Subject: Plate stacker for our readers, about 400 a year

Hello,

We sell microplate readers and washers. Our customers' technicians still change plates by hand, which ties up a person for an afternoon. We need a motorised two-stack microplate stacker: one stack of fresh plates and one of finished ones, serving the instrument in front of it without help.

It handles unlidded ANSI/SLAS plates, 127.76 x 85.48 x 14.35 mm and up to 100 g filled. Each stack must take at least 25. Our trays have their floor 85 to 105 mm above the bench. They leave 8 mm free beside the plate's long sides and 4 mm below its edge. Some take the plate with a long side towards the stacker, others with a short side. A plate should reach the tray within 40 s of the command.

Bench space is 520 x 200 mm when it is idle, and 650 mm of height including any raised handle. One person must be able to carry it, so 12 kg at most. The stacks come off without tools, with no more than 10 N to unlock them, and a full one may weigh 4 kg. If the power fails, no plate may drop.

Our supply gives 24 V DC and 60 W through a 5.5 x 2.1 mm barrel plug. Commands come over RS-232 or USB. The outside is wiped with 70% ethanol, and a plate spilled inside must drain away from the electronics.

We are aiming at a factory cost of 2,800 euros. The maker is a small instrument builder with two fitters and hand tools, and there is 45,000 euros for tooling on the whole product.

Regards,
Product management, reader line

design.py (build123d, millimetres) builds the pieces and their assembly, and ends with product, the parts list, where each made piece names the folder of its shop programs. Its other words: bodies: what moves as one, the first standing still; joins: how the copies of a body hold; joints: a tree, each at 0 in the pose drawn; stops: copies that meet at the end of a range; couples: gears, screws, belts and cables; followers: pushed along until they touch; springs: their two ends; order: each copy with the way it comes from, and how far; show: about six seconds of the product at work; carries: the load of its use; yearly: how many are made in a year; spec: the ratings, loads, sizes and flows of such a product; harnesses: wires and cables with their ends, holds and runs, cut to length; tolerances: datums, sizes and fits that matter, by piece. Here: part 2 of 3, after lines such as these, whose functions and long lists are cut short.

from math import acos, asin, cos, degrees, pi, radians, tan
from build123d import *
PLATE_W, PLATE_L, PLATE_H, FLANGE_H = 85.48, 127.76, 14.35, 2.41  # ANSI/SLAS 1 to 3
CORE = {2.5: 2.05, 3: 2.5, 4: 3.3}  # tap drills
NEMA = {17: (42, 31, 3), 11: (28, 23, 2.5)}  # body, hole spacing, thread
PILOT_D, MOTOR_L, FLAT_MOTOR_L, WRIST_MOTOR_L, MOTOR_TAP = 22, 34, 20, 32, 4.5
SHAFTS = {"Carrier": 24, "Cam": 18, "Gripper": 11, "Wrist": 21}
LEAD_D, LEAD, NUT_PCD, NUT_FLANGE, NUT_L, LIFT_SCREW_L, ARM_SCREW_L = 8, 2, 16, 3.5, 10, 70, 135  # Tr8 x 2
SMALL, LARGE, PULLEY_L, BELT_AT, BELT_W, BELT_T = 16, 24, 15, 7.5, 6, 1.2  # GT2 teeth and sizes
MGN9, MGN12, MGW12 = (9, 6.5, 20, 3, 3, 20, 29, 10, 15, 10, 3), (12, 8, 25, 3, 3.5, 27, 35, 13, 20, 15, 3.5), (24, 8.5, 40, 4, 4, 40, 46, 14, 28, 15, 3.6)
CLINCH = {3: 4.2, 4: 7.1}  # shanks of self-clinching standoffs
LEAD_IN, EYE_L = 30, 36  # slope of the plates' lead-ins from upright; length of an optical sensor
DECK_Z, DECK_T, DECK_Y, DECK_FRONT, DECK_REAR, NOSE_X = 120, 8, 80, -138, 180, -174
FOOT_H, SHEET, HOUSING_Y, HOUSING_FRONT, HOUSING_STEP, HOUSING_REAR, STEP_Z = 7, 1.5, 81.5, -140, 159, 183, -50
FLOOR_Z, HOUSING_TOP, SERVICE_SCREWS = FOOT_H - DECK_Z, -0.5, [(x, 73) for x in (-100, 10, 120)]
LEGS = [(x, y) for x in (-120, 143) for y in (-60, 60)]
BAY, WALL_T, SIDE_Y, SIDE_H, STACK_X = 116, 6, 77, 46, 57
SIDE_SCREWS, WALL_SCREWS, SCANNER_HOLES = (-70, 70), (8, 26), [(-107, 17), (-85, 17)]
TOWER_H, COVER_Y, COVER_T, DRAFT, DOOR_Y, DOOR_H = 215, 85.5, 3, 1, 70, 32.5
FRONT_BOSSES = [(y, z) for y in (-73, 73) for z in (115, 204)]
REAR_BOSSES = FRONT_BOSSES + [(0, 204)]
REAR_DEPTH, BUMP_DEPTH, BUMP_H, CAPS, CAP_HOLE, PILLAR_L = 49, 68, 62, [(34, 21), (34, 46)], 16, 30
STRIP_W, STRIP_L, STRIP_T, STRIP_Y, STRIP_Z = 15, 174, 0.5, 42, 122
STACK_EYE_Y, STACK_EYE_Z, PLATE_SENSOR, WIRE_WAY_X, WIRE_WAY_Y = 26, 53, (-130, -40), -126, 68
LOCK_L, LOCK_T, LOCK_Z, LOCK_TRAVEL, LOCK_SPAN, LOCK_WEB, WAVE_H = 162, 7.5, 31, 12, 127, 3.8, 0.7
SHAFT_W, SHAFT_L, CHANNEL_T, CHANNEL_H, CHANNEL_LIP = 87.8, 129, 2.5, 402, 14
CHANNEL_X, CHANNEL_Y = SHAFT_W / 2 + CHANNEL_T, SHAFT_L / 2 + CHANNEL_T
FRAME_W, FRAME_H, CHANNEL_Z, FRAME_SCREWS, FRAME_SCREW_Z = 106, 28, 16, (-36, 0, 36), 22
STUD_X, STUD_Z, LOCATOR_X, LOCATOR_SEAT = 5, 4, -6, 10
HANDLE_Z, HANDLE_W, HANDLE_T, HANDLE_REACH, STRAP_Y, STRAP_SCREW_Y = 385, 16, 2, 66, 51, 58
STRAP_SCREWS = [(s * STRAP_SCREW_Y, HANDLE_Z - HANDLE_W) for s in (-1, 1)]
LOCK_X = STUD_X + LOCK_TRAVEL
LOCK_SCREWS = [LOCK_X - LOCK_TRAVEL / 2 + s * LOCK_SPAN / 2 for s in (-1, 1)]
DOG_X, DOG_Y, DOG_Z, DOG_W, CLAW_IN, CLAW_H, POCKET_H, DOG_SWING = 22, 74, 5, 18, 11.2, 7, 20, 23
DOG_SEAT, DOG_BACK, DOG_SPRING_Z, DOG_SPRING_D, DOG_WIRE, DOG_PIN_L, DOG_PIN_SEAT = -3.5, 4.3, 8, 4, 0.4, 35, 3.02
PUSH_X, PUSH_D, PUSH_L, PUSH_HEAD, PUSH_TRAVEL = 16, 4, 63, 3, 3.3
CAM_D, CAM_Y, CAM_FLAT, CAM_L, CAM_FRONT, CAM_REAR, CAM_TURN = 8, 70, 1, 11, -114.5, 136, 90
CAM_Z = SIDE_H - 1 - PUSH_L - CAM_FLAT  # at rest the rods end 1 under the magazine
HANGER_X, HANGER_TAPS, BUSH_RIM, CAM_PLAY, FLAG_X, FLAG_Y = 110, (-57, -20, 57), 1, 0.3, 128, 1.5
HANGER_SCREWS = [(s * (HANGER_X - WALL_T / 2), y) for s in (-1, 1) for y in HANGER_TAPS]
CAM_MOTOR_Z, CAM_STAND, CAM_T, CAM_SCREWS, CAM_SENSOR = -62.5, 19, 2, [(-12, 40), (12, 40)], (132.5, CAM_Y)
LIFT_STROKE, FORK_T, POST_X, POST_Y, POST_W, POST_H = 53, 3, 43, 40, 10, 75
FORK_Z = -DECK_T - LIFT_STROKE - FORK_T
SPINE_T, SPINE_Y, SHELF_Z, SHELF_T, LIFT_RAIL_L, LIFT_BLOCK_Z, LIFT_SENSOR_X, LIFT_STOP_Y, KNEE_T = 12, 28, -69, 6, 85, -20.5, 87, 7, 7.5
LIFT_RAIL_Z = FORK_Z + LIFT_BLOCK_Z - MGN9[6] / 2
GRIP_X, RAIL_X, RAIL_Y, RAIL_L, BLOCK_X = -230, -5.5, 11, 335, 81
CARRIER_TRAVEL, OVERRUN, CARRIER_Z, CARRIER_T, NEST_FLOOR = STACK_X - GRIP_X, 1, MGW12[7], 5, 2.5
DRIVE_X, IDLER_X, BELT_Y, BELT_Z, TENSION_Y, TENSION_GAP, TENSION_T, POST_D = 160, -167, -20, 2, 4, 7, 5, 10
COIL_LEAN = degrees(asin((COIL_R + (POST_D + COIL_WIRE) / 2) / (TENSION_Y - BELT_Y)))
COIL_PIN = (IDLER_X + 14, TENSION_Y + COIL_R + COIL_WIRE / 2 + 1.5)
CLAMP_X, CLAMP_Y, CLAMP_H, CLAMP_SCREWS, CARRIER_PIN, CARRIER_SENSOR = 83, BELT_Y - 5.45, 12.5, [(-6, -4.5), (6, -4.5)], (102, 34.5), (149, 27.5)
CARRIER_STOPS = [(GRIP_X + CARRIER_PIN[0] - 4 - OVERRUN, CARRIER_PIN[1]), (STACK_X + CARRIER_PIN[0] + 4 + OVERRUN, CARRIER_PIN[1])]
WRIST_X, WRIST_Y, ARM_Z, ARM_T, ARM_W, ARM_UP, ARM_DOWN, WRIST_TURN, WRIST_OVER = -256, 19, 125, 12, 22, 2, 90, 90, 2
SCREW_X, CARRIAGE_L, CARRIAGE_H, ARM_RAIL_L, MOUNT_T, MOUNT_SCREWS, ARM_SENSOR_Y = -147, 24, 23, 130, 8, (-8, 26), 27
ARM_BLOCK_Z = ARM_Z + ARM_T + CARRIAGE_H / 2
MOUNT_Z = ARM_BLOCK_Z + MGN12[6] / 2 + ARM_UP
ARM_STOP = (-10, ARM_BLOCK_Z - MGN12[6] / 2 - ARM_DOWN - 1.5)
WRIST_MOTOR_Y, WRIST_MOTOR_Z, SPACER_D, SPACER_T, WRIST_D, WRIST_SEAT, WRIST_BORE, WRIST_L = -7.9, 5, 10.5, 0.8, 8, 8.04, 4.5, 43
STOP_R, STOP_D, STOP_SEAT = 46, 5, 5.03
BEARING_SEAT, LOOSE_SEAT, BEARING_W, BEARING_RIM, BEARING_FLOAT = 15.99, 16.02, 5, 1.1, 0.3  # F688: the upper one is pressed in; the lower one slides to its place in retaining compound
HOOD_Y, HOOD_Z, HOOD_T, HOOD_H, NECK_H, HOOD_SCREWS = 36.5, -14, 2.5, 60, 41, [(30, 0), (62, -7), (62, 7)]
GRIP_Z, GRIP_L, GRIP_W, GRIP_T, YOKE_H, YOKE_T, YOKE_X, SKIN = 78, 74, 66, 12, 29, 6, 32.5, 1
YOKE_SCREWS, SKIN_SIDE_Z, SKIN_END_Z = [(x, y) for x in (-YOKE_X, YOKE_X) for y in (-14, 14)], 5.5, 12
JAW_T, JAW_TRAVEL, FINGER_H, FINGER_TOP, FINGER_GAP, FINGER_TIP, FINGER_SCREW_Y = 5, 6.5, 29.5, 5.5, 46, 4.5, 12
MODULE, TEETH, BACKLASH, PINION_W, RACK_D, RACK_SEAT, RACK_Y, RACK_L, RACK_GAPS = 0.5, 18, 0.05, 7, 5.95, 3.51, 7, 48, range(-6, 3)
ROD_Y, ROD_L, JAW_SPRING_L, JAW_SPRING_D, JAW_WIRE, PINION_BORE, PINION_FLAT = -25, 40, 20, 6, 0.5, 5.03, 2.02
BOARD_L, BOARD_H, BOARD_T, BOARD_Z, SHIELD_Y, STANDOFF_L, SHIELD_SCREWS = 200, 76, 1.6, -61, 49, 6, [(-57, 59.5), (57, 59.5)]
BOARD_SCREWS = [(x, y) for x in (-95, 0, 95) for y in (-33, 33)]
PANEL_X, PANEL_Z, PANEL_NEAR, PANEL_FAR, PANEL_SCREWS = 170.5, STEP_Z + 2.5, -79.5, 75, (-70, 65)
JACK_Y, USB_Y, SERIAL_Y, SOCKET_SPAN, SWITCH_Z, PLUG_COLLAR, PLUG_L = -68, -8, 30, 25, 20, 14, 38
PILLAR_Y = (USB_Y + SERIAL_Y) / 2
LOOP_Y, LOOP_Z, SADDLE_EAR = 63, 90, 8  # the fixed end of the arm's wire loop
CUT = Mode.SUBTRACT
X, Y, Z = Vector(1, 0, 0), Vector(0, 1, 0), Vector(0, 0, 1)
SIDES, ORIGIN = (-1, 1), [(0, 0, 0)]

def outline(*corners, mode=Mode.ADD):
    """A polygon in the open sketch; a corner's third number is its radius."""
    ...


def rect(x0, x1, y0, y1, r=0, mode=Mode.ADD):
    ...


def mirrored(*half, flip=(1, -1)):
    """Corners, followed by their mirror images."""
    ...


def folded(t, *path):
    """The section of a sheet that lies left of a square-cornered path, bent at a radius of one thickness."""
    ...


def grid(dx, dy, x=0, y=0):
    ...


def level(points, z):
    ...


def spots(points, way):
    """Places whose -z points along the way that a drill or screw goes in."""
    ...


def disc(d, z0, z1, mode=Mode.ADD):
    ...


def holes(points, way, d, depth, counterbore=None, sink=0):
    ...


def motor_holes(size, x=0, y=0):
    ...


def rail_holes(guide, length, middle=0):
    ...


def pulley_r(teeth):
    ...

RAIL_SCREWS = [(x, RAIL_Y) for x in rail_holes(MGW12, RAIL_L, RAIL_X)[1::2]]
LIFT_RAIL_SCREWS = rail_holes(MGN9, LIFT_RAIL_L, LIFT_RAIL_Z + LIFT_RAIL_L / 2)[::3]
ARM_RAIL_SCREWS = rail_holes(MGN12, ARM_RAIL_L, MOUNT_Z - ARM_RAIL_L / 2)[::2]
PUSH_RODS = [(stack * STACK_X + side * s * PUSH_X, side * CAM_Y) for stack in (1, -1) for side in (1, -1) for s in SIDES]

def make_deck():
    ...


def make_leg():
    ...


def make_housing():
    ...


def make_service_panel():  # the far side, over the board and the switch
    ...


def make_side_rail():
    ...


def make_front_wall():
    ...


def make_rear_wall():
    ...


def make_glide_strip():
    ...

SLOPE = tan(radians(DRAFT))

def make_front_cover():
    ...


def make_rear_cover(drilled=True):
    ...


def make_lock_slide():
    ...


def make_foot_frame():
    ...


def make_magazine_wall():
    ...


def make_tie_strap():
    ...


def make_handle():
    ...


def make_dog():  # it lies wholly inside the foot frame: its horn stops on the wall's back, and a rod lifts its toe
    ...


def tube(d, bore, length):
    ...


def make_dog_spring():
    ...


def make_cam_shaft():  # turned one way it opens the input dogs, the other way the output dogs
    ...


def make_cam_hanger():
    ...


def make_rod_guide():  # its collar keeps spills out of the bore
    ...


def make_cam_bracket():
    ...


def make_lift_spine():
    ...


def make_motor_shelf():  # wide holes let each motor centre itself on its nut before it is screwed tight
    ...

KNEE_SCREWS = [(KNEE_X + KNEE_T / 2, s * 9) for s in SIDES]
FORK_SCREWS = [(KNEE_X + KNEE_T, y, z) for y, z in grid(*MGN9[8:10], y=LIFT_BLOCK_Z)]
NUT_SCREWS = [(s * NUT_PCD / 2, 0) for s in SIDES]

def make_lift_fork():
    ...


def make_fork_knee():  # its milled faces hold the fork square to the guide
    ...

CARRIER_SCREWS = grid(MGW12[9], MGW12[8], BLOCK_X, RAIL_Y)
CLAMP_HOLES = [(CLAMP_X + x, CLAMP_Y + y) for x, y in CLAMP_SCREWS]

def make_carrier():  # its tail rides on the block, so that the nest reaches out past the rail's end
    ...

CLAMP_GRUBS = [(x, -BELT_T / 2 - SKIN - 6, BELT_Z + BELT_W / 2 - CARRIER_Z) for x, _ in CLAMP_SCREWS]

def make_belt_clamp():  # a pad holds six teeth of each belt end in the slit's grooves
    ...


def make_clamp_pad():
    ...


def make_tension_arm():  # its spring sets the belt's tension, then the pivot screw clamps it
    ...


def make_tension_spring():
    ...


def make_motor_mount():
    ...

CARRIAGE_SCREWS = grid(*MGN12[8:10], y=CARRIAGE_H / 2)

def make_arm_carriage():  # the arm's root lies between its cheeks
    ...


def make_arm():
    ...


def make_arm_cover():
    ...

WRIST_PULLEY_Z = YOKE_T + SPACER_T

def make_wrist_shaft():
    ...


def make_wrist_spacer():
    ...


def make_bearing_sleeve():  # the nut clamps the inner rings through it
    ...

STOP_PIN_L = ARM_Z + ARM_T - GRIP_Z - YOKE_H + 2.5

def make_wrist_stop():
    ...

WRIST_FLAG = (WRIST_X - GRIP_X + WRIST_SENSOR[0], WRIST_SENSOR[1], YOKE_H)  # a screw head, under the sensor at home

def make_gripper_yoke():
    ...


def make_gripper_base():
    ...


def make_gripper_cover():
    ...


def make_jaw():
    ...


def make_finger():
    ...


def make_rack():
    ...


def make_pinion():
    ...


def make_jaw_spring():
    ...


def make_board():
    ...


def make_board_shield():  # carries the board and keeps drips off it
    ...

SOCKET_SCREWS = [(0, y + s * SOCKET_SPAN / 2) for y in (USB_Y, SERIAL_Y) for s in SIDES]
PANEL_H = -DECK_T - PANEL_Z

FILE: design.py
def make_socket_panel():
    with BuildPart() as panel:
        with BuildSketch(Plane.YZ):
            folded(SHEET, (PANEL_NEAR + 16, PANEL_H), (PANEL_NEAR, PANEL_H), (PANEL_NEAR, 0), (PANEL_FAR, 0), (PANEL_FAR, PANEL_H), (PANEL_FAR - 16, PANEL_H))
        extrude(amount=9.5, both=True)
        with BuildSketch():
            with Locations((0, SERIAL_Y)):
                RectangleRounded(10, 18.5, 2)  # DE-9
            with Locations((0, USB_Y)):
                RectangleRounded(11.5, 12.5, 1)  # USB-B
        extrude(amount=SHEET, mode=CUT)
        with BuildSketch(Plane.XZ.offset(-PANEL_FAR)), Locations((0, SWITCH_Z)):
            Rectangle(12.9, 19.2)
        extrude(amount=SHEET, mode=CUT)
        holes([(0, JACK_Y)], Z, 8.2, SHEET)
        holes(SOCKET_SCREWS + [(0, PILLAR_Y)], Z, 3.4, SHEET)
        holes([(0, y, PANEL_H) for y in PANEL_SCREWS], -Z, 4.2, SHEET)
    return panel.part



def make_screw(head, m, length):
    d, h = {"cap": (1.5 * m + 1 if m > 2.5 else 4.5, m), "pan": ({3: 5.6, 4: 8}.get(m), 0.78 * m), "button": (1.9 * m, 0.55 * m), "sunk": (6.7, 0), "set": (m, 0)}[head]
    with BuildPart() as screw:
        disc(m, -length, 0)
        if h:
            disc(d, 0, h)
            fillet(screw.edges().sort_by(Axis.Z)[-1], h * {"cap": 0.1, "pan": 0.6, "button": 0.85}[head])
        if head == "sunk":
            Cone(m / 2, d / 2, (d - m) / 2, align=(Align.CENTER, Align.CENTER, Align.MAX))
        with BuildSketch(Plane.XY.offset(h)):
            if head == "pan":
                Rectangle(m, m / 4)
                Rectangle(m / 4, m)
            else:
                RegularPolygon({"cap": {2.5: 2, 3: 2.5, 4: 3}[m], "set": m / 2}.get(head, m / 2 + 0.5) / 2, 6, major_radius=False)
        extrude(amount=-0.45 * m, mode=CUT)
    return screw.part


def make_shoulder_screw(head_d, head_h, shoulder, slotted):
    with BuildPart() as screw:
        disc(3, -4.5, 0)
        disc(4, 0, shoulder)
        disc(head_d, shoulder, shoulder + head_h)
        chamfer(screw.edges().sort_by(Axis.Z)[-1], 0.4)
        with BuildSketch(Plane.XY.offset(shoulder + head_h)):
            if slotted:
                Rectangle(head_d, 1, rotation=45)
            else:
                RegularPolygon(1, 6, major_radius=False)
        extrude(amount=-head_h / 2, mode=CUT)
    return screw.part


def make_dowel(d, length):
    with BuildPart() as pin:
        disc(d, 0, length)
        chamfer(pin.edges().filter_by(GeomType.CIRCLE), 0.4)
    return pin.part


def make_locating_pin():
    with BuildPart() as pin:
        disc(3, 0, 18)
        chamfer(pin.edges().sort_by(Axis.Z)[-1], 1.3, 3.5, reference=pin.faces().sort_by(Axis.Z)[-1])
        chamfer(pin.edges().sort_by(Axis.Z)[0], 0.4)
    return pin.part


def make_sleeve_nut():
    with BuildPart() as nut:
        disc(4, -7.5, 0)
        Cone(2, 3.5, 1.5, align=(Align.CENTER, Align.CENTER, Align.MAX))
        disc(3, -7.5, -1.5, CUT)
        Box(7, 0.8, 1.6, mode=CUT)
    return nut.part


def make_bolt(m, length, flats, height):
    with BuildPart() as bolt:
        with BuildSketch():
            RegularPolygon(flats / 2, 6, major_radius=False)
        extrude(amount=height)
        disc(m, -length, 0)
    return bolt.part


def make_nut(m, flats, height):
    with BuildPart() as nut:
        with BuildSketch():
            RegularPolygon(flats / 2, 6, major_radius=False)
            Circle(m / 2, mode=CUT)
        extrude(amount=height)
    return nut.part


def make_pillar(length, flats=5.5, bore=3, depth=8):
    with BuildPart() as pillar:
        with BuildSketch():
            RegularPolygon(flats / 2, 6, major_radius=False)
        extrude(amount=length)
        disc(3, -6, 0)
        holes([(0, 0, length)], -Z, bore, depth)
    return pillar.part


def stepped(*steps, bore=0):
    """A round part from its steps: diameter, from, to."""
    with BuildPart() as part:
        for step in steps:
            disc(*step)
        if bore:
            Hole(bore / 2)
    return part.part


def make_e_clip():
    with BuildPart() as clip:
        with BuildSketch():
            Circle(6.1)
            Circle(3, mode=CUT)
            rect(0, 7, -2.6, 2.6, mode=CUT)
        extrude(amount=0.7)
    return clip.part


def make_motor(size, length, shaft=5):
    side, _, thread = NEMA[size]
    with BuildPart() as motor:
        with BuildSketch() as face:
            Rectangle(side, side)
            chamfer(face.vertices(), 4 if size == 17 else 2)
        extrude(amount=-length)
        disc(PILOT_D, 0, 2)
        holes([(0, 0, 2)], -Z, shaft + 0.06, length - 2)
        holes(motor_holes(size), -Z, thread, MOTOR_TAP)
    return motor.part


def make_rotor(length, d=5, flat=True):
    with BuildPart() as rotor:
        disc(d, -15, length)
        if flat:
            with BuildSketch(Plane.YZ.offset(d / 2 - 0.5)):
                rect(-d, d, 2.5, length)
            extrude(amount=1, mode=CUT)
    return rotor.part


def make_lead_nut():
    with BuildPart() as nut:
        add(stepped((22, 0, NUT_FLANGE), (10.2, -NUT_L / 2, NUT_L / 2), bore=LEAD_D))
        holes(NUT_SCREWS, Z, 3.5, NUT_FLANGE)
    return nut.part


def make_rail(guide, length):
    width, height, _, m, grip = guide[:5]
    with BuildPart() as rail:
        with BuildSketch():
            Rectangle(length, width)
        extrude(amount=height)
        with Locations([(0, s * width / 2, height - 2) for s in SIDES]):
            Box(length, 1.6, 1.6, mode=CUT)
        holes([(x, 0, height) for x in rail_holes(guide, length)], -Z, m + 0.5, height, (2 * m, height - grip))
    return rail.part


def make_block(guide):
    rail_w, rail_h, _, _, _, width, length, height, across, along, deep = guide
    y, low = rail_w / 2 + 0.03, rail_h - 5
    with BuildPart() as block:
        with BuildSketch(Plane.YZ):
            outline(*mirrored((width / 2, height), (width / 2, low), (y, low), (y, rail_h + 0.3), flip=(-1, 1)))
            with Locations([(s * y, rail_h - 2) for s in SIDES]):
                Rectangle(1.54, 1.54)
        extrude(amount=length / 2, both=True)
        holes(level(grid(along, across), height), -Z, 3, deep)
    return block.part


GRUB_AT = 3.5


def make_pulley(teeth, bore):
    d = 2 * pulley_r(teeth)
    with BuildPart() as pulley:
        add(stepped((round(d + 3.7), 0, BELT_AT - 0.5), (d, 0, PULLEY_L), (round(d + 3.7), PULLEY_L - 1, PULLEY_L), bore=bore))
        holes([(0, 0, GRUB_AT)], X, 3, d)
    return pulley.part


def make_belt(*wheels):
    """A belt round wheels (x, y, teeth), listed anticlockwise."""
    with BuildPart() as belt:
        with BuildSketch():
            for grow, mode in ((BELT_T, Mode.ADD), (0, CUT)):
                rims = [(Vector(x, y), pulley_r(teeth) + grow) for x, y, teeth in wheels]
                corners = []
                for (a, ra), (b, rb) in zip(rims, rims[1:] + rims[:1]):
                    out = (b - a).normalized().rotate(Axis.Z, -degrees(acos((ra - rb) / (b - a).length)))
                    corners += [tuple(a + out * ra), tuple(b + out * rb)]
                    with Locations(a):
                        Circle(ra, mode=mode)
                outline(*corners, mode=mode)
        extrude(amount=BELT_W)
    return belt.part


def make_sensor(length, nut_at):
    with BuildPart() as sensor:
        disc(5, -length, 0)
        with Locations((0, 0, -nut_at - 2.5)):
            add(make_nut(4, 7, 2.5))
    return sensor.part


def make_cap():
    with BuildPart() as cap:
        disc(19, 0, 1.6)
        fillet(cap.edges().sort_by(Axis.Z)[-1], 1.2)
        disc(CAP_HOLE - 0.2, -6, 0)
        disc(CAP_HOLE + 0.7, -COVER_T - 1.1, -COVER_T - 0.1)
        disc(13.5, -6, 0, CUT)
        with Locations((0, 0, -3)), PolarLocations(CAP_HOLE / 2, 6):
            Box(5, 3, 6, mode=CUT)
    return cap.part


def make_jack():
    with BuildPart() as jack:
        add(stepped((10, 0, 2), (8, -8, 0), (6.5, -13, -8)))
        holes([(0, 0, 2)], -Z, 5.5, 10)
    return jack.part


def make_socket(width, height, proud, mouth):
    with BuildPart() as socket:
        with BuildSketch():
            RectangleRounded(12.5, 31, 1)
        extrude(amount=4.5)
        with BuildSketch(Plane.XY.offset(-proud)):
            RectangleRounded(height, width, 2)
        extrude(amount=proud + 10)
        with BuildSketch(Plane.XY.offset(-proud)):
            RectangleRounded(*mouth, 1.5)
        extrude(amount=6, mode=CUT)
        holes([(0, s * SOCKET_SPAN / 2) for s in SIDES], Z, 3, 4.5)
    return socket.part


def make_switch():
    with BuildPart() as switch:
        for length, width, z0, z1, mode in ((21, 15, 0, 2, Mode.ADD), (19, 12.7, -11, 0, Mode.ADD), (20, 5, -3, -SHEET, Mode.ADD), (7.8, 4.8, -17, -11, Mode.ADD), (17.4, 10.1, -3, 2, CUT)):
            with Locations((0, 0, (z0 + z1) / 2)):
                Box(length, width, z1 - z0, mode=mode)
    return switch.part


def make_rocker():
    with BuildPart() as rocker:
        with BuildSketch(Plane.XZ):
            outline((-8, 0), (0, -3), (8, 0), (8, 2.2), (0, 3), (-7, 5))
        extrude(amount=5, both=True)
    return rocker.part


def make_tie_mount():
    with BuildPart() as mount:
        with BuildSketch():
            RectangleRounded(10, 10, 1)
        extrude(amount=1)
        with BuildSketch(Plane.XZ):
            rect(-3.5, 3.5, 1, 4)
            rect(-2, 2, 1, 2.8, mode=CUT)
        extrude(amount=2, both=True)
    return mount.part


def make_tie_saddle():
    with BuildPart() as saddle:
        add(make_tie_mount())
        with BuildSketch():
            rect(-SADDLE_EAR - 4, 0, -5, 5, 3)
        extrude(amount=1)
        holes([(-SADDLE_EAR, 0)], Z, 3.2, 1)
    return saddle.part


def make_microplate():
    with BuildPart() as plate:
        for inset, height, mode in ((0, FLANGE_H, Mode.ADD), (2, PLATE_H, Mode.ADD), (1.5, 1.5, CUT)):
            with BuildSketch():
                RectangleRounded(PLATE_W - 2 * inset, PLATE_L - 2 * inset, 3.18 - inset)
            extrude(amount=height, mode=mode)
        with Locations((0, 0, PLATE_H)), GridLocations(9, 9, 8, 12):  # ANSI/SLAS 4
            disc(6.8, -11, 0, CUT)
    return plate.part


# Where the groups stand
DECK, HALF_TURN, FLIP = Pos(0, 0, DECK_Z), Rot(0, 0, 180), Rot(180, 0, 0)
BOTH_WAYS = [Pos(), HALF_TURN]
FRONT, REAR = DECK * Pos(-BAY, 0, 0), DECK * Pos(BAY, 0, 0)
STACKS = [DECK * Pos(s * STACK_X, 0, SIDE_H) for s in (1, -1)]  # input, output
CHANNELS = [stack * turn * Pos(0, -CHANNEL_Y, 0) for stack in STACKS for turn in BOTH_WAYS]
DOGS = [stack * turn * Pos(s * DOG_X, DOG_Y, DOG_Z) for stack in STACKS for turn in BOTH_WAYS for s in SIDES]
CAMS = [DECK * Pos(0, s * CAM_Y, CAM_Z) for s in (1, -1)]  # far, near
PUSHERS = [DECK * Pos(x, y, CAM_Z + CAM_FLAT) for x, y in PUSH_RODS]
HANGERS = [DECK * Pos(x, 0, 0) for x in (WALL_T - HANGER_X, HANGER_X)]  # front, rear
CAM_MOTOR = HANGERS[1] * Pos(CAM_STAND, 0, CAM_MOTOR_Z) * Rot(0, -90, 0)
LIFTS = [DECK * turn * Pos(STACK_X, 0, 0) for turn in BOTH_WAYS]
FORKS = [lift * Pos(0, 0, FORK_Z) for lift in LIFTS]
LIFT_MOTORS = [lift * Pos(0, 0, SHELF_Z - SHELF_T) for lift in LIFTS]
SPINE_FACES = [DECK * turn * Pos(SPINE_T / 2, 0, 0) for turn in BOTH_WAYS]
LOCKS = [DECK * Pos(LOCK_X, 0, LOCK_Z) * turn * Pos(0, -HOUSING_Y, 0) for turn in BOTH_WAYS]
LOCK_PINS = [DECK * p for s in SIDES for p in spots([(x, s * DECK_Y, LOCK_Z) for x in LOCK_SCREWS], Y * -s)]
CARRIER = DECK * Pos(STACK_X, 0, CARRIER_Z)
CARRIER_MOTOR = DECK * Pos(DRIVE_X, BELT_Y, -DECK_T)
TENSIONER, IDLER = DECK * Pos(IDLER_X, TENSION_Y, -DECK_T), DECK * Pos(IDLER_X, BELT_Y, 0.5)
MOUNT = DECK * Pos(SCREW_X, 0, MOUNT_Z)
ARM_MOTOR = MOUNT * Pos(0, 0, MOUNT_T) * FLIP
CARRIAGE, ARM = DECK * Pos(SCREW_X, 0, ARM_Z + ARM_T), DECK * Pos(WRIST_X, 0, ARM_Z)
WRIST = DECK * Pos(WRIST_X, WRIST_Y, GRIP_Z + YOKE_H - YOKE_T)
WRIST_MOTOR = ARM * Pos(0, WRIST_MOTOR_Y, WRIST_MOTOR_Z) * FLIP
BEARINGS = [ARM * Pos(0, WRIST_Y, -BEARING_RIM - BEARING_FLOAT), ARM * Pos(0, WRIST_Y, ARM_T + BEARING_RIM) * FLIP]
GRIPPER = DECK * Pos(GRIP_X, 0, GRIP_Z)
JAWS = [GRIPPER * turn * Pos(GRIP_L / 2, 0, -GRIP_T / 2) for turn in BOTH_WAYS]
BOARD = DECK * Pos(0, SHIELD_Y + STANDOFF_L, BOARD_Z) * Rot(90, 180, 0)
PANEL = DECK * Pos(PANEL_X, 0, PANEL_Z)
SWITCH = PANEL * Pos(0, PANEL_FAR, SWITCH_Z) * Rot(-90, 0, 90)
JACK = PANEL * Pos(0, JACK_Y, 0) * FLIP
MOTOR_PULLEYS = [DECK * Pos(DRIVE_X, BELT_Y, BELT_Z + BELT_W + BELT_AT) * FLIP, CAM_MOTOR * Pos(0, 0, CAM_STAND - PULLEY_L - BUSH_RIM - CAM_PLAY),
                 WRIST * Pos(0, WRIST_MOTOR_Y - WRIST_Y, WRIST_PULLEY_Z)]
SHAFT_PULLEYS = [cam * Pos(HANGER_X + BUSH_RIM + CAM_PLAY + PULLEY_L, 0, 0) * Rot(90, -90, 0) for cam in CAMS] + [WRIST * Pos(0, 0, WRIST_PULLEY_Z)]
LIFT_SENSORS = [fork * Pos(LIFT_SENSOR_X - STACK_X, 0, -0.5) for fork in FORKS]
CARRIER_EYE, CAM_EYE = DECK * Pos(*CARRIER_SENSOR, 3), DECK * Pos(*CAM_SENSOR, CAM_Z + CAM_D / 2 + 0.5) * FLIP
WRIST_EYE, PLATE_EYE = GRIPPER * Pos(*WRIST_FLAG) * Pos(0, 0, 3.5) * FLIP, DECK * Pos(*PLATE_SENSOR, 10)  # each plate passes over this one, seen through a notch of the carrier
STACK_EYES = [wall * Pos(0, STACK_EYE_Y, STACK_EYE_Z) * Rot(0, -90, 0) for wall in (REAR, FRONT * HALF_TURN)]
ARM_EYE = CARRIAGE * Pos(0, ARM_SENSOR_Y, CARRIAGE_H + ARM_UP + 0.5) * FLIP
TIES = [(DECK * Location(Plane(point, along, up)), host) for point, along, up, host in (
    ((-BAY - WALL_T, 75.5, 17), Z, -X, "Front wall-1"), ((-BAY - WALL_T, -74, 40), Z, -X, "Front wall-1"), ((-BAY - WALL_T, 42, 95), Z, -X, "Front wall-1"),
    ((-BAY - WALL_T, 42, 175), Z, -X, "Front wall-1"), ((-120, -22, -DECK_T), Y, -Z, "Deck-1"), ((WRIST_X + 73, 0, ARM_Z + ARM_T), X, Z, "Arm-1"),
    ((153, 48, 0), X, Z, "Deck-1"), ((128, -42, -DECK_T), Y, -Z, "Deck-1"), ((132, 24, -DECK_T), Y, -Z, "Deck-1"), ((-120, 28, -DECK_T), Y, -Z, "Deck-1"))]
SADDLES = [DECK * Location(Plane(point, Z, up)) for point, up in (((-BAY - WALL_T, LOOP_Y, LOOP_Z), -X), ((SCREW_X, ARM_SENSOR_Y + 3, ARM_BLOCK_Z), Y))]


def fit(part, frames, points, way):
    """Copies of a screw or pin at these points of each frame."""
    return [frame * spot * part for frame in frames for spot in spots(points, way)]


if __name__ == "__main__":
    m3x6, m3x8, m3x10, m3x14, m4x12 = *[make_screw("cap", 3, length) for length in (6, 8, 10, 14)], make_screw("cap", 4, 12)
    pan3, pan4, sunk, grub = make_screw("pan", 3, 6), make_screw("pan", 4, 6), make_screw("sunk", 3, 12), make_screw("set", 3, 4)
    pin3x16, insert, lead_nut, lead_motor = make_dowel(3, 16), stepped((4, -4, 0), bore=3), make_lead_nut(), make_motor(17, MOTOR_L, LEAD_D)
    flat_motor, spacer, leg, side_rail, strip = make_motor(17, FLAT_MOTOR_L), make_wrist_spacer(), make_leg(), make_side_rail(), make_glide_strip()
    foot_frame, channel, dog, fork, cam_shaft, lock = make_foot_frame(), make_magazine_wall(), make_dog(), make_lift_fork(), make_cam_shaft(), make_lock_slide()
    washer, clinch, shoulder = tube(9, 4.3, 0.8), stepped((4.2, -0.9, 0), (6.3, 0, 1.5), bore=3), HOUSING_Y - DECK_Y + LOCK_WEB + WAVE_H
    washer3, pin4x16, push_rod = tube(7, 3.2, 0.5), make_dowel(4, 16), stepped((8, 0, PUSH_HEAD), (PUSH_D, 0, PUSH_L))
    cam_bush, wire_bush = stepped((15, -BUSH_RIM, 0), (10.04, 0, 5), bore=CAM_D + 0.08), stepped((7, 0, 0.7), (WRIST_BORE - 0.06, -3, 0), bore=3.5)
    assembly = Compound(children=[
        DECK * make_deck(),  # Deck-1
        *[Pos(x, y, FOOT_H + SHEET) * leg for x, y in LEGS],  # Leg
        *fit(m4x12, [DECK], level(LEGS, -4), -Z),  # Leg screw
        *[Pos(x, y) * stepped((20, 0, FOOT_H), (4, FOOT_H, FOOT_H + 10)) for x, y in LEGS],  # Foot
        DECK * make_housing(),  # Housing-1
        DECK * make_service_panel(),  # Service panel-1
        *fit(pan3, [DECK], level(SERVICE_SCREWS, FLOOR_Z), Z),  # Service screw
        *[DECK * Pos(0, s * SIDE_Y) * side_rail for s in SIDES],  # Side rail
        *fit(m3x14, [DECK], [(x, s * SIDE_Y, -DECK_T) for s in SIDES for x in SIDE_SCREWS], Z),  # Side rail screw
        *[stack * Pos(LOCATOR_X, s * SIDE_Y, -LOCATOR_SEAT) * make_locating_pin() for s in SIDES for stack in STACKS],  # Locating pin
        FRONT * make_front_wall(),  # Front wall-1
        REAR * make_rear_wall(),  # Rear wall-1
        *fit(m3x14, [FRONT * HALF_TURN, REAR], [(WALL_T, s * SIDE_Y, z) for s in SIDES for z in WALL_SCREWS], -X),  # Wall screw
        *[place * make_sensor(EYE_L, WALL_T) for place in STACK_EYES],  # Magazine sensor
        PLATE_EYE * make_sensor(EYE_L, PLATE_EYE.position.Z - DECK_Z + DECK_T),  # Plate sensor-1
        *[wall * Pos(0, s * STRIP_Y, STRIP_Z) * strip for wall in (FRONT, REAR * HALF_TURN) for s in SIDES],  # Glide strip
        FRONT * make_front_cover(),  # Front cover-1
        REAR * make_rear_cover(),  # Rear cover-1
        *fit(insert, [FRONT], [(-WALL_T, y, z) for y, z in FRONT_BOSSES], -X) + fit(insert, [REAR], [(WALL_T + PILLAR_L, y, z) for y, z in REAR_BOSSES], X),  # Insert
        *fit(make_pillar(PILLAR_L), [REAR], [(WALL_T + PILLAR_L, y, z) for y, z in REAR_BOSSES], X),  # Cover pillar
        *fit(sunk, [FRONT], [(0, y, z) for y, z in FRONT_BOSSES], -X) + fit(sunk, [REAR], [(0, y, z) for y, z in REAR_BOSSES], X),  # Cover screw
        *[REAR * Pos(x, y, TOWER_H - x * SLOPE) * Rot(0, DRAFT, 0) * make_cap() for x, y in CAPS],  # Hole plug
        *[place * lock for place in LOCKS],  # Lock slide
        *[place * make_shoulder_screw(8, 2.4, shoulder, True) for place in LOCK_PINS],  # Lock screw
        *[place * Pos(0, 0, shoulder - WAVE_H) * tube(9, 4.3, WAVE_H) for place in LOCK_PINS],  # Wave washer

        *[stack * foot_frame for stack in STACKS],  # Foot frame
        *[place * Pos(0, 0, CHANNEL_Z) * channel for place in CHANNELS],  # Magazine wall
        *fit(make_sleeve_nut(), CHANNELS, [(x, CHANNEL_T, FRAME_SCREW_Z) for x in FRAME_SCREWS], -Y),  # Frame standoff
        *fit(washer3, CHANNELS, [(x, CHANNEL_Y - DECK_Y + 3.5, FRAME_SCREW_Z) for x in FRAME_SCREWS], Y),  # Frame washer
        *fit(m3x10, CHANNELS, [(x, CHANNEL_Y - DECK_Y + 3, FRAME_SCREW_Z) for x in FRAME_SCREWS], Y),  # Frame screw
        *[stack * Pos(STUD_X, s * (DECK_Y - 10.5), STUD_Z) * Rot(-s * 90, 0, 0) * pin4x16 for stack in STACKS for s in SIDES],  # Lock stud
        *[stack * Pos(-CHANNEL_X, 0, HANDLE_Z - HANDLE_W) * make_tie_strap() for stack in STACKS],  # Tie strap
        *fit(tube(CLINCH[3], 3, 4), STACKS, [(CHANNEL_T - CHANNEL_X, y, z) for y, z in STRAP_SCREWS], X),  # Strap standoff
        *fit(washer3, STACKS, [(-CHANNEL_X - HANDLE_T, y, z) for y, z in STRAP_SCREWS], X),  # Strap washer
        *fit(make_screw("pan", 3, 4), STACKS, [(-CHANNEL_X - HANDLE_T - 0.5, y, z) for y, z in STRAP_SCREWS], X),  # Strap screw
        *[stack * Pos(0, 0, HANDLE_Z) * make_handle() for stack in STACKS],  # Handle
        *fit(tube(CLINCH[4], 4, STANDOFF_L), CHANNELS, [(0, CHANNEL_T, HANDLE_Z)], Y),  # Handle standoff
        *fit(tube(12, 4.3, 1), CHANNELS, [(0, CHANNEL_T - STANDOFF_L, HANDLE_Z)], Y),  # Handle washer
        *fit(pan4, CHANNELS, [(0, CHANNEL_T - STANDOFF_L - 1, HANDLE_Z)], Y),  # Handle screw
        *[place * dog for place in DOGS],  # Dog
        *[place * Pos(-s * DOG_W / 2, 0) * Rot(0, s * 90, 0) * make_dowel(3, DOG_PIN_L) for place, s in zip(DOGS, SIDES * 4)],  # Dog pin
        *[place * Pos(s * (DOG_PIN_L + 4 - DOG_W / 2), 0) * Rot(0, s * 90, 0) * make_screw("set", 4, 4) for place, s in zip(DOGS, SIDES * 4)],  # Dog pin screw
        *fit(make_dog_spring(), DOGS, [(0, DOG_SEAT, DOG_SPRING_Z)], -Y),  # Dog spring

        *fit(make_rod_guide(), [DECK], PUSH_RODS, -Z),  # Rod guide
        *[place * push_rod for place in PUSHERS],  # Push rod
        *[place * make_cam_hanger() for place in HANGERS],  # Cam hanger
        *fit(m3x10, [DECK], level(HANGER_SCREWS, -4), -Z),  # Hanger screw
        *[cam * cam_shaft for cam in CAMS],  # Cam shaft
        *[cam * Pos(s * HANGER_X, 0) * Rot(0, -s * 90, 0) * cam_bush for cam in CAMS for s in SIDES],  # Cam bush
        *[cam * Pos(-HANGER_X - BUSH_RIM - 0.75, 0) * Rot(0, 90, 0) * make_e_clip() for cam in CAMS],  # Cam clip
        HANGERS[1] * Pos(0, 0, CAM_MOTOR_Z) * make_cam_bracket(),  # Cam bracket-1
        *fit(m3x8, HANGERS[1:], [(CAM_T, y, CAM_MOTOR_Z + z) for y, z in CAM_SCREWS], -X),  # Bracket screw
        CAM_MOTOR * flat_motor,  # Cam motor-1
        CAM_MOTOR * make_rotor(SHAFTS["Cam"]),  # Cam motor shaft-1
        *fit(m3x6, [CAM_MOTOR], level(motor_holes(17), CAM_T), -Z),  # Cam motor screw
        *[place * make_pulley(SMALL, 5) for place in MOTOR_PULLEYS],  # Motor pulley
        *[place * make_pulley(LARGE, 8) for place in SHAFT_PULLEYS],  # Shaft pulley
        *[place * Pos(flat + 4, 0, GRUB_AT) * Rot(0, 90, 0) * grub for place, flat in zip(MOTOR_PULLEYS + SHAFT_PULLEYS, (2, 2, 2, 3, 3, 3.5))],  # Pulley set screw
        MOTOR_PULLEYS[1] * Pos(0, 0, BELT_AT) * make_belt((0, 0, SMALL), *[(CAM_Z - CAM_MOTOR_Z, s * CAM_Y, LARGE) for s in SIDES]),  # Cam belt-1
        CAM_EYE * make_sensor(25, DECK_Z - CAM_EYE.position.Z),  # Cam sensor-1

        DECK * make_lift_spine(),  # Lift spine-1
        *fit(m4x12, [DECK], [(0, s * SPINE_Y, -4) for s in SIDES], -Z),  # Spine screw
        *fit(make_dowel(4, 28), [DECK], [(-14, LIFT_STOP_Y, LIFT_RAIL_Z - 2)], -X),  # Lift stop pin
        DECK * Pos(0, 0, SHELF_Z) * make_motor_shelf(),  # Motor shelf-1
        *fit(make_screw("cap", 4, 14), [DECK], [(0, s * SPINE_Y, SHELF_Z - SHELF_T) for s in SIDES], Z),  # Shelf screw
        *[face * Pos(0, 0, LIFT_RAIL_Z + LIFT_RAIL_L / 2) * Rot(0, 90, 0) * make_rail(MGN9, LIFT_RAIL_L) for face in SPINE_FACES],  # Lift rail
        *[face * Pos(0, 0, FORK_Z + LIFT_BLOCK_Z) * Rot(0, 90, 0) * make_block(MGN9) for face in SPINE_FACES],  # Lift block
        *fit(m3x8, SPINE_FACES, [(MGN9[4], 0, z) for z in LIFT_RAIL_SCREWS], -X),  # Lift rail screw
        *[place * fork for place in FORKS],  # Lift fork
        *[place * make_fork_knee() for place in FORKS],  # Fork knee
        *fit(make_screw("sunk", 3, 10), FORKS, level(KNEE_SCREWS, FORK_T), -Z),  # Knee screw
        *fit(m3x10, FORKS, FORK_SCREWS, -X),  # Fork screw
        *[place * FLIP * lead_nut for place in FORKS] + [CARRIAGE * Pos(0, 0, CARRIAGE_H) * lead_nut],  # Lead nut
        *fit(m3x8, FORKS, level(NUT_SCREWS, -NUT_FLANGE), Z) + fit(m3x8, [CARRIAGE], level(NUT_SCREWS, CARRIAGE_H + NUT_FLANGE), -Z),  # Flange screw
        *[place * lead_motor for place in LIFT_MOTORS],  # Lift motor
        *[place * make_rotor(LIFT_SCREW_L, LEAD_D, False) for place in LIFT_MOTORS],  # Lift lead screw
        *fit(washer3, LIFT_MOTORS, level(motor_holes(17), SHELF_T), -Z),  # Lift motor washer
        *fit(m3x10, LIFT_MOTORS, level(motor_holes(17), SHELF_T + 0.5), -Z),  # Lift motor screw
        *[place * make_sensor(25, FORK_Z - 0.5 - SHELF_Z + SHELF_T) for place in LIFT_SENSORS],  # Lift sensor

        DECK * Pos(RAIL_X, RAIL_Y) * make_rail(MGW12, RAIL_L),  # Carrier rail-1
        DECK * Pos(STACK_X + BLOCK_X, RAIL_Y) * make_block(MGW12),  # Carrier block-1
        *fit(m4x12, [DECK], level(RAIL_SCREWS, MGW12[4]), -Z),  # Carrier rail screw
        CARRIER * make_carrier(),  # Carrier-1
        *fit(m3x8, [CARRIER], level(CARRIER_SCREWS + CLAMP_HOLES, CARRIER_T), -Z),  # Carrier screw
        *fit(pin4x16, [CARRIER], [(*CARRIER_PIN, CARRIER_T)], Z),  # Carrier stop pin
        *fit(pin4x16, [DECK], level(CARRIER_STOPS, -DECK_T), -Z),  # Stop dowel
        CARRIER * Pos(CLAMP_X, CLAMP_Y) * make_belt_clamp(),  # Belt clamp-1
        CARRIER * Pos(CLAMP_X, CLAMP_Y - BELT_T / 2, CLAMP_GRUBS[0][2]) * make_clamp_pad(),  # Clamp pad-1
        *fit(make_screw("set", 3, 6), [CARRIER * Pos(CLAMP_X, CLAMP_Y)], CLAMP_GRUBS, Y),  # Clamp set screw
        CARRIER_MOTOR * flat_motor,  # Carrier motor-1
        CARRIER_MOTOR * make_rotor(SHAFTS["Carrier"]),  # Carrier motor shaft-1
        *fit(m3x8, [CARRIER_MOTOR], level(motor_holes(17), DECK_T - 4), -Z),  # Carrier motor screw

        DECK * Pos(0, BELT_Y, BELT_Z) * make_belt((DRIVE_X, 0, SMALL), (IDLER_X, 0, SMALL)),  # Carrier belt-1
        TENSIONER * make_tension_arm(),  # Tension arm-1
        TENSIONER * Pos(0, 0, 1.4 - TENSION_GAP) * Rot(0, 0, 180 + COIL_LEAN) * make_tension_spring(),  # Tension spring-1
        *fit(washer, [TENSIONER], [(0, 0, -TENSION_GAP - TENSION_T)], Z),  # Tension washer
        *fit(make_screw("button", 4, 20), [TENSIONER], [(0, 0, -TENSION_GAP - TENSION_T - 0.8)], Z),  # Tension screw
        *fit(make_dowel(3, 10), [DECK], [(*COIL_PIN, -1)], Z),  # Spring pin
        CARRIER_EYE * make_sensor(25, CARRIER_EYE.position.Z - DECK_Z + DECK_T),  # Carrier sensor-1
        IDLER * tube(5, 3.05, 9),  # Idler hub-1
        IDLER * stepped((13, 0.3, 1.2), (2 * pulley_r(SMALL), 1.2, 7.8), (13, 7.8, 8.7), bore=5.06),  # Idler-1
        *fit(m3x14, [IDLER], [(0, 0, 9)], -Z),  # Idler screw

        FRONT * Pos(-WALL_T, 0, MOUNT_Z - ARM_RAIL_L / 2) * Rot(0, -90, 0) * make_rail(MGN12, ARM_RAIL_L),  # Arm rail-1
        FRONT * Pos(-WALL_T, 0, ARM_BLOCK_Z) * Rot(0, -90, 0) * make_block(MGN12),  # Arm block-1
        *fit(m3x8, [FRONT], [(-WALL_T - MGN12[4], 0, z) for z in ARM_RAIL_SCREWS], X),  # Arm rail screw
        *fit(pin3x16, [FRONT], [(0, *ARM_STOP)], X),  # Arm stop pin
        MOUNT * make_motor_mount(),  # Motor mount-1
        *fit(sunk, [FRONT], [(0, y, MOUNT_Z + MOUNT_T / 2) for y in MOUNT_SCREWS], -X),  # Mount screw
        ARM_MOTOR * lead_motor,  # Arm motor-1
        ARM_MOTOR * make_rotor(ARM_SCREW_L, LEAD_D, False),  # Arm lead screw-1
        *fit(m3x8, [ARM_MOTOR], level(motor_holes(17), MOUNT_T - 4), -Z),  # Arm motor screw
        ARM_EYE * make_sensor(25, ARM_MOTOR.position.Z - ARM_EYE.position.Z),  # Arm sensor-1
        CARRIAGE * make_arm_carriage(),  # Arm carriage-1
        *fit(m3x14, [CARRIAGE], [(CARRIAGE_L / 2 - 11, y, z) for y, z in CARRIAGE_SCREWS], X),  # Carriage screw
        ARM * make_arm(),  # Arm-1
        *fit(make_screw("cap", 3, 20), [CARRIAGE], level(NUT_SCREWS, -ARM_T), Z),  # Arm screw
        ARM * Pos(0, 0, HOOD_Z) * make_arm_cover(),  # Arm cover-1
        *fit(make_screw("sunk", 3, 20), [ARM], level(HOOD_SCREWS, HOOD_Z + NECK_H), -Z),  # Arm cover screw
        ARM * Pos(0, WRIST_Y - STOP_R, ARM_T - STOP_PIN_L) * make_wrist_stop(),  # Wrist stop-1
        WRIST_MOTOR * make_motor(11, WRIST_MOTOR_L),  # Wrist motor-1
        WRIST_MOTOR * make_rotor(SHAFTS["Wrist"]),  # Wrist motor shaft-1
        *fit(tube(6, 2.7, 0.5), [WRIST_MOTOR], level(motor_holes(11), WRIST_MOTOR_Z), -Z),  # Wrist motor washer
        *fit(make_bolt(2.5, 8, 5, 1.7), [WRIST_MOTOR], level(motor_holes(11), WRIST_MOTOR_Z + 0.5), -Z),  # Wrist motor screw
        WRIST_EYE * make_sensor(30, CARRIAGE.position.Z - WRIST_EYE.position.Z),  # Wrist sensor-1
        *fit(m3x6, [GRIPPER], [WRIST_FLAG], -Z),  # Wrist flag
        SHAFT_PULLEYS[2] * Pos(0, 0, BELT_AT) * make_belt((0, 0, LARGE), (0, WRIST_MOTOR_Y - WRIST_Y, SMALL)),  # Wrist belt-1
        *[place * stepped((18, 0, BEARING_RIM), (16, 0, BEARING_W), bore=10.66) for place in BEARINGS],  # Bearing outer ring
        *[place * tube(10.6, 8, BEARING_W) for place in BEARINGS],  # Bearing inner ring
        BEARINGS[0] * Pos(0, 0, BEARING_W) * make_bearing_sleeve(),  # Bearing sleeve-1
        WRIST * make_wrist_shaft(),  # Wrist shaft-1
        *[place * spacer for place in (WRIST * Pos(0, 0, YOKE_T), *[bearing * Pos(0, 0, -SPACER_T) for bearing in BEARINGS])],  # Wrist spacer
        BEARINGS[1] * Pos(0, 0, -SPACER_T) * FLIP * make_nut(8, 13, 4),  # Wrist nut-1
        *[WRIST * mouth * wire_bush for mouth in (Pos(0, 0, -1.5) * FLIP, Pos(0, 0, WRIST_L))],  # Wire bush

        GRIPPER * make_gripper_yoke(),  # Gripper yoke-1
        GRIPPER * make_gripper_base(),  # Gripper base-1
        *fit(m3x14, [GRIPPER], level(YOKE_SCREWS, 4 - GRIP_T), Z),  # Yoke screw
        *[GRIPPER * turn * make_gripper_cover() for turn in BOTH_WAYS],  # Gripper cover
        *fit(pan4, [GRIPPER, GRIPPER * HALF_TURN], [(s * YOKE_X, -GRIP_W / 2, SKIN_SIDE_Z) for s in SIDES], Y),  # Gripper side screw
        *fit(pan4, [GRIPPER, GRIPPER * HALF_TURN], [(GRIP_L / 2, 0, SKIN_END_Z)], -X),  # Gripper end screw
        GRIPPER * FLIP * flat_motor,  # Gripper motor-1
        GRIPPER * FLIP * make_rotor(SHAFTS["Gripper"]),  # Gripper motor shaft-1
        *fit(m3x14, [GRIPPER], level(motor_holes(17), 2 - GRIP_T), Z),  # Gripper motor screw
        GRIPPER * Pos(0, 0, -(GRIP_T + PINION_W) / 2) * make_pinion(),  # Pinion-1
        *[jaw * make_jaw() for jaw in JAWS],  # Jaw
        *[jaw * Pos(0, RACK_Y) * make_rack() for jaw in JAWS],  # Rack
        *fit(make_shoulder_screw(7, 3, ROD_L, False), JAWS, [(0, ROD_Y)], X),  # Guide rod
        *fit(make_jaw_spring(), JAWS, [(-ROD_L, ROD_Y)], -X),  # Jaw spring
        *[jaw * Pos(JAW_T, 0) * make_finger() for jaw in JAWS],  # Finger
        *fit(washer, JAWS, [(JAW_T + SKIN, s * FINGER_SCREW_Y) for s in SIDES], -X),  # Finger washer
        *fit(make_screw("button", 4, 6), JAWS, [(JAW_T + SKIN + 0.8, s * FINGER_SCREW_Y) for s in SIDES], -X),  # Finger screw

        DECK * Pos(0, SHIELD_Y, BOARD_Z) * make_board_shield(),  # Board shield-1
        *fit(m3x8, [DECK], level(SHIELD_SCREWS, -DECK_T - SHEET), Z),  # Shield screw
        *fit(tube(4.2, 3, STANDOFF_L), [BOARD], level(BOARD_SCREWS, -STANDOFF_L), -Z),  # Standoff
        BOARD * make_board(),  # Control board-1
        *fit(pan3, [BOARD], level(BOARD_SCREWS, BOARD_T), -Z),  # Board screw
        PANEL * make_socket_panel(),  # Socket panel-1
        *fit(clinch, [PANEL], [(0, y, PANEL_H - SHEET) for y in PANEL_SCREWS], Z) + fit(clinch, [DECK], level(SERVICE_SCREWS, FLOOR_Z + 2 * SHEET), -Z),  # Clinch nut
        *fit(m3x8, [DECK], [(PANEL_X, y, -4) for y in PANEL_SCREWS], -Z),  # Panel screw
        JACK * make_jack(),  # Power jack-1
        PANEL * Pos(0, JACK_Y, SHEET) * make_nut(8, 13, 4),  # Jack nut-1
        JACK * stepped((5.5, -7.5, 2), (8, 2, PLUG_COLLAR), (10, PLUG_COLLAR, PLUG_L)),  # Power plug-1
        JACK * stepped((10.5, 2, PLUG_COLLAR), bore=8),  # Plug collar-1
        PANEL * Pos(0, USB_Y, SHEET) * make_socket(12, 11, SHEET, (7.8, 8.5)),  # USB socket-1
        PANEL * Pos(0, SERIAL_Y, SHEET) * make_socket(17.8, 9.2, 6, (8.3, 16.9)),  # Serial socket-1
        *fit(make_pillar(PANEL_H - SHEET), [PANEL], [(0, PILLAR_Y, PANEL_H)], Z),  # Panel pillar
        *fit(pan3, [PANEL], SOCKET_SCREWS[:2] + [(0, PILLAR_Y)], Z),  # Socket screw
        *fit(make_pillar(4.75, 4.75, 2.85, 4), [PANEL], SOCKET_SCREWS[2:], Z),  # Screw lock
        SWITCH * make_switch(),  # Power switch-1
        SWITCH * make_rocker(),  # Rocker-1
        *[place * make_tie_mount() for place, _ in TIES],  # Tie mount
        *[place * make_tie_saddle() for place in SADDLES],  # Tie saddle
        *fit(pan3, SADDLES, [(-SADDLE_EAR, 0, 1)], -Z),  # Saddle screw
        CARRIER * Pos(0, 0, NEST_FLOOR) * make_microplate(),  # Microplate-1
    ])


def n(name, *numbers):
    """Names of copies: n("Dog", 4) gives 1 to 4, n("Dog", 5, 8) gives 5 to 8."""
    first, last = numbers if numbers[1:] else (1, *numbers)
    return [f"{name}-{k}" for k in range(first, last + 1)]


def at(frame, *point):
    return [round(v, 3) for v in (frame * Pos(*point)).position]


def way(frame, axis):
    return [round(v, 3) for v in (frame * Pos(axis)).position - frame.position]


def put(copies, side=None, travel=30, **more):
    return {"put": [copies] if isinstance(copies, str) else copies, **({} if side is None else {"from": side, "travel": travel}), **more}


def joint(name, kind, on, frame, axis, span=None, **more):
    return {"name": name, "type": kind, "on": on, "moves": name, "at": at(frame), "axis": way(frame, axis), **({"range": span} if span else {}), **more}


def pairs(first, second, how):
    """Joins of copies that are shared evenly among their mates."""
    return [[a, second[k * len(second) // len(first)], how] for k, a in enumerate(first)]


def thread(male, d, pitch, z0, z1):
    return {"threads": [{"male": male, "d": d, "pitch": pitch, "from": [0, 0, z0], "to": [0, 0, z1]}]}


def tapped_holes(m, points, into, depth):
    return {"threads": [{"male": False, "d": m, "pitch": round(m - CORE[m], 2), "from": Vector(p), "to": Vector(p) + into * depth} for p in points]}


def unit(name, material, finish, grams, **more):
    return {"bought": name, "material": material, "finish": finish, "grams": grams, **more}


BAR, PANELS, STAINLESS, STEEL, SPRING = "aluminium 6061-T6", "aluminium 5052-H32", "stainless steel 304", "steel C45", "stainless spring steel 301"
MADE = {
    (BAR, "#202024 anodised"): ["Deck", "Side rail", "Front wall", "Rear wall", "Lock slide", "Foot frame", "Lift spine", "Carrier", "Belt clamp", "Tension arm",
                                "Motor mount", "Arm carriage", "Arm", "Gripper yoke", "Gripper base", "Jaw", "Cam hanger", "Fork knee"],
    (BAR, "aluminium"): ["Leg", "Motor shelf"],
    (PANELS, "#1b1b1d paint"): ["Housing", "Service panel", "Magazine wall"],
    ("mild steel S235", "#1b1b1d paint"): ["Handle"],
    (PANELS, "#202024 anodised"): ["Tie strap", "Gripper cover", "Lift fork"],
    (PANELS, "aluminium"): ["Cam bracket", "Board shield", "Socket panel"],
    ("ABS", "#aeb1b8 paint"): ["Front cover", "Rear cover", "Arm cover"],
    (STAINLESS, "stainless steel"): ["Finger", "Clamp pad"],
    (SPRING, "stainless steel"): ["Dog spring", "Jaw spring", "Tension spring"],
    ("acetal (POM)", "grey plastic"): ["Rod guide"],
    ("stainless steel 303", "stainless steel"): ["Dog", "Wrist shaft", "Wrist spacer", "Bearing sleeve", "Pinion"],
    ("free-cutting steel 11SMnPb30", "nickel"): ["Cam shaft"],
    ("brass C360", "brass"): ["Rack", "Wrist stop"],
    ("PET", "#6f7c90 plastic"): ["Glide strip"],
    ("FR4", "green plastic"): ["Control board"],
}
STANDARD = {  # set screws, the wrist nut and the screws of pivots and moving metal parts go in with thread lock, which isn't listed
    "ISO4762 M3x6": ["Cam motor screw", "Wrist flag"], "ISO4762 M3x10": ["Frame screw", "Hanger screw", "Fork screw", "Lift motor screw"],
    "ISO4762 M3x8": ["Bracket screw", "Flange screw", "Lift rail screw", "Carrier screw", "Carrier motor screw", "Arm rail screw", "Arm motor screw", "Shield screw", "Panel screw"],
    "ISO4762 M3x14": ["Side rail screw", "Wall screw", "Idler screw", "Carriage screw", "Yoke screw", "Gripper motor screw"],
    "ISO4762 M4x12": ["Leg screw", "Spine screw", "Carrier rail screw"], "ISO4762 M4x14": ["Shelf screw"], "ISO10642 M3x10": ["Knee screw"],
    "ISO4762 M3x20": ["Arm screw"], "ISO4017 M2.5x8": ["Wrist motor screw"], "ISO7380 M4x20": ["Tension screw"], "ISO7380 M4x6": ["Finger screw"],
    "ISO7045 M3x6": ["Board screw", "Socket screw", "Service screw", "Saddle screw"], "ISO7045 M3x4": ["Strap screw"], "ISO7045 M4x6": ["Handle screw", "Gripper side screw", "Gripper end screw"],
    "ISO10642 M3x12": ["Cover screw", "Mount screw"], "ISO10642 M3x20": ["Arm cover screw"], "ISO4026 M3x4": ["Pulley set screw"], "ISO4026 M3x6": ["Clamp set screw"],
    "ISO2338 3x10": ["Spring pin"], "ISO2338 3x16": ["Arm stop pin"], "ISO4026 M4x4": ["Dog pin screw"], "ISO7089 M2.5": ["Wrist motor washer"],
    "ISO2338 4x28": ["Lift stop pin"], "ISO2338 4x16": ["Lock stud", "Carrier stop pin", "Stop dowel"], "ISO7089 M4": ["Finger washer", "Tension washer"],
    "DIN6799 6": ["Cam clip"], "ISO4035 M8x1": ["Wrist nut", "Jack nut"], "INSERT M3x4": ["Insert"], "CLINCH M3": ["Clinch nut"], "STANDOFF M3x6": ["Standoff"],
    "STANDOFF M3x4": ["Strap standoff"], "STANDOFF M4x6": ["Handle standoff"], "ISO7089 M3": ["Frame washer", "Strap washer", "Lift motor washer"], "JACK 5.5x2.1": ["Power jack"],
}
BLACK = "black plastic"
PIECES = {name: {"folder": name.lower().replace(" ", "_"), "material": material, "finish": finish} for (material, finish), names in MADE.items() for name in names}
BLACKENED = ("Strap screw", "Strap washer", "Handle screw", "Gripper side screw", "Gripper end screw", "Arm cover screw", "Tension screw", "Tension washer")
PIECES |= {name: {"bought": standard, "finish": "blackened steel" if name in BLACKENED else "stainless steel"} for standard, names in STANDARD.items() for name in names}
PIECES["Insert"]["finish"] = "brass"
for name, length in (("Lift", LIFT_SCREW_L), ("Arm", ARM_SCREW_L)):
    sold_as = f"stepper motor NEMA 17 x 34, 24 V 1.2 A 0.26 Nm, with lead screw Tr8x2 x {length}"
    PIECES |= {f"{name} motor": unit(sold_as, STEEL, "blackened steel", 200, **tapped_holes(3, motor_holes(17), -Z, MOTOR_TAP)),
               f"{name} lead screw": unit(sold_as, STAINLESS, "steel", round(0.4 * length) + 6, **thread(True, LEAD_D, LEAD, 2, length))}
for name, shaft in SHAFTS.items():
    size, length, torque = (11, WRIST_MOTOR_L, 0.06) if name == "Wrist" else (17, FLAT_MOTOR_L, 0.14)
    sold_as = f"stepper motor NEMA {size} x {length}, 24 V 0.6 A {torque} Nm, flatted shaft {shaft} long"
    PIECES |= {f"{name} motor": unit(sold_as, STEEL, "blackened steel", 120, **tapped_holes(NEMA[size][2], motor_holes(size), -Z, MOTOR_TAP)),
               f"{name} motor shaft": unit(sold_as, STEEL, "steel", 5)}
for name, size, guide, rail_g, block_g in (("Lift", f"MGN9C x {LIFT_RAIL_L}", MGN9, 32, 16), ("Arm", f"MGN12C x {ARM_RAIL_L}", MGN12, 85, 34), ("Carrier", f"MGW12C x {RAIL_L}", MGW12, 500, 71)):
    sold_as = f"linear ball guide {size}", "stainless steel 440C", "steel"
    PIECES |= {f"{name} rail": unit(*sold_as, rail_g), f"{name} block": unit(*sold_as, block_g, **tapped_holes(3, level(grid(guide[9], guide[8]), guide[7]), -Z, guide[10]))}
for name, length in (("Lift", 25), ("Arm", 25), ("Carrier", 25), ("Cam", 25), ("Wrist", 30)):
    PIECES[f"{name} sensor"] = unit(f"inductive sensor M5 x {length}, 1 mm on all metals, 24 V NPN open collector, with lock nut and leads", STAINLESS, "steel", 5, **thread(True, 5, 0.5, 0, -length))
for name in ("Plate", "Magazine"):
    PIECES[f"{name} sensor"] = unit(f"diffuse optical sensor M5 x {EYE_L}, 20 mm, IP67, 24 V NPN open collector, with lock nut and leads", STAINLESS, "steel", 6, **thread(True, 5, 0.5, 0, -EYE_L))
for name, length in (("Carrier", 2 * (DRIVE_X - IDLER_X + SMALL)), ("Cam", 350), ("Wrist", 94)):
    PIECES[f"{name} belt"] = unit(f"toothed belt GT2 6 x {length}", "rubber CR", "black rubber", length / 100)
for name, length in (("Cover", PILLAR_L), ("Panel", round(PANEL_H - SHEET))):
    ends = thread(True, 3, 0.5, 0, -6)["threads"] + thread(False, 3, 0.5, length, length - 8)["threads"]
    PIECES[f"{name} pillar"] = unit(f"hexagon spacer M3 x {length}, male and female", "brass C360", "nickel", length / 5, threads=ends)
for ring, grams in (("outer", 3), ("inner", 1)):
    PIECES[f"Bearing {ring} ring"] = unit("flanged ball bearing F688ZZ, 8 x 16 x 5", "stainless steel 440C", "steel", grams)
SOCKET_THREADS = tapped_holes(3, [(0, s * SOCKET_SPAN / 2) for s in SIDES], Z, 4.5)
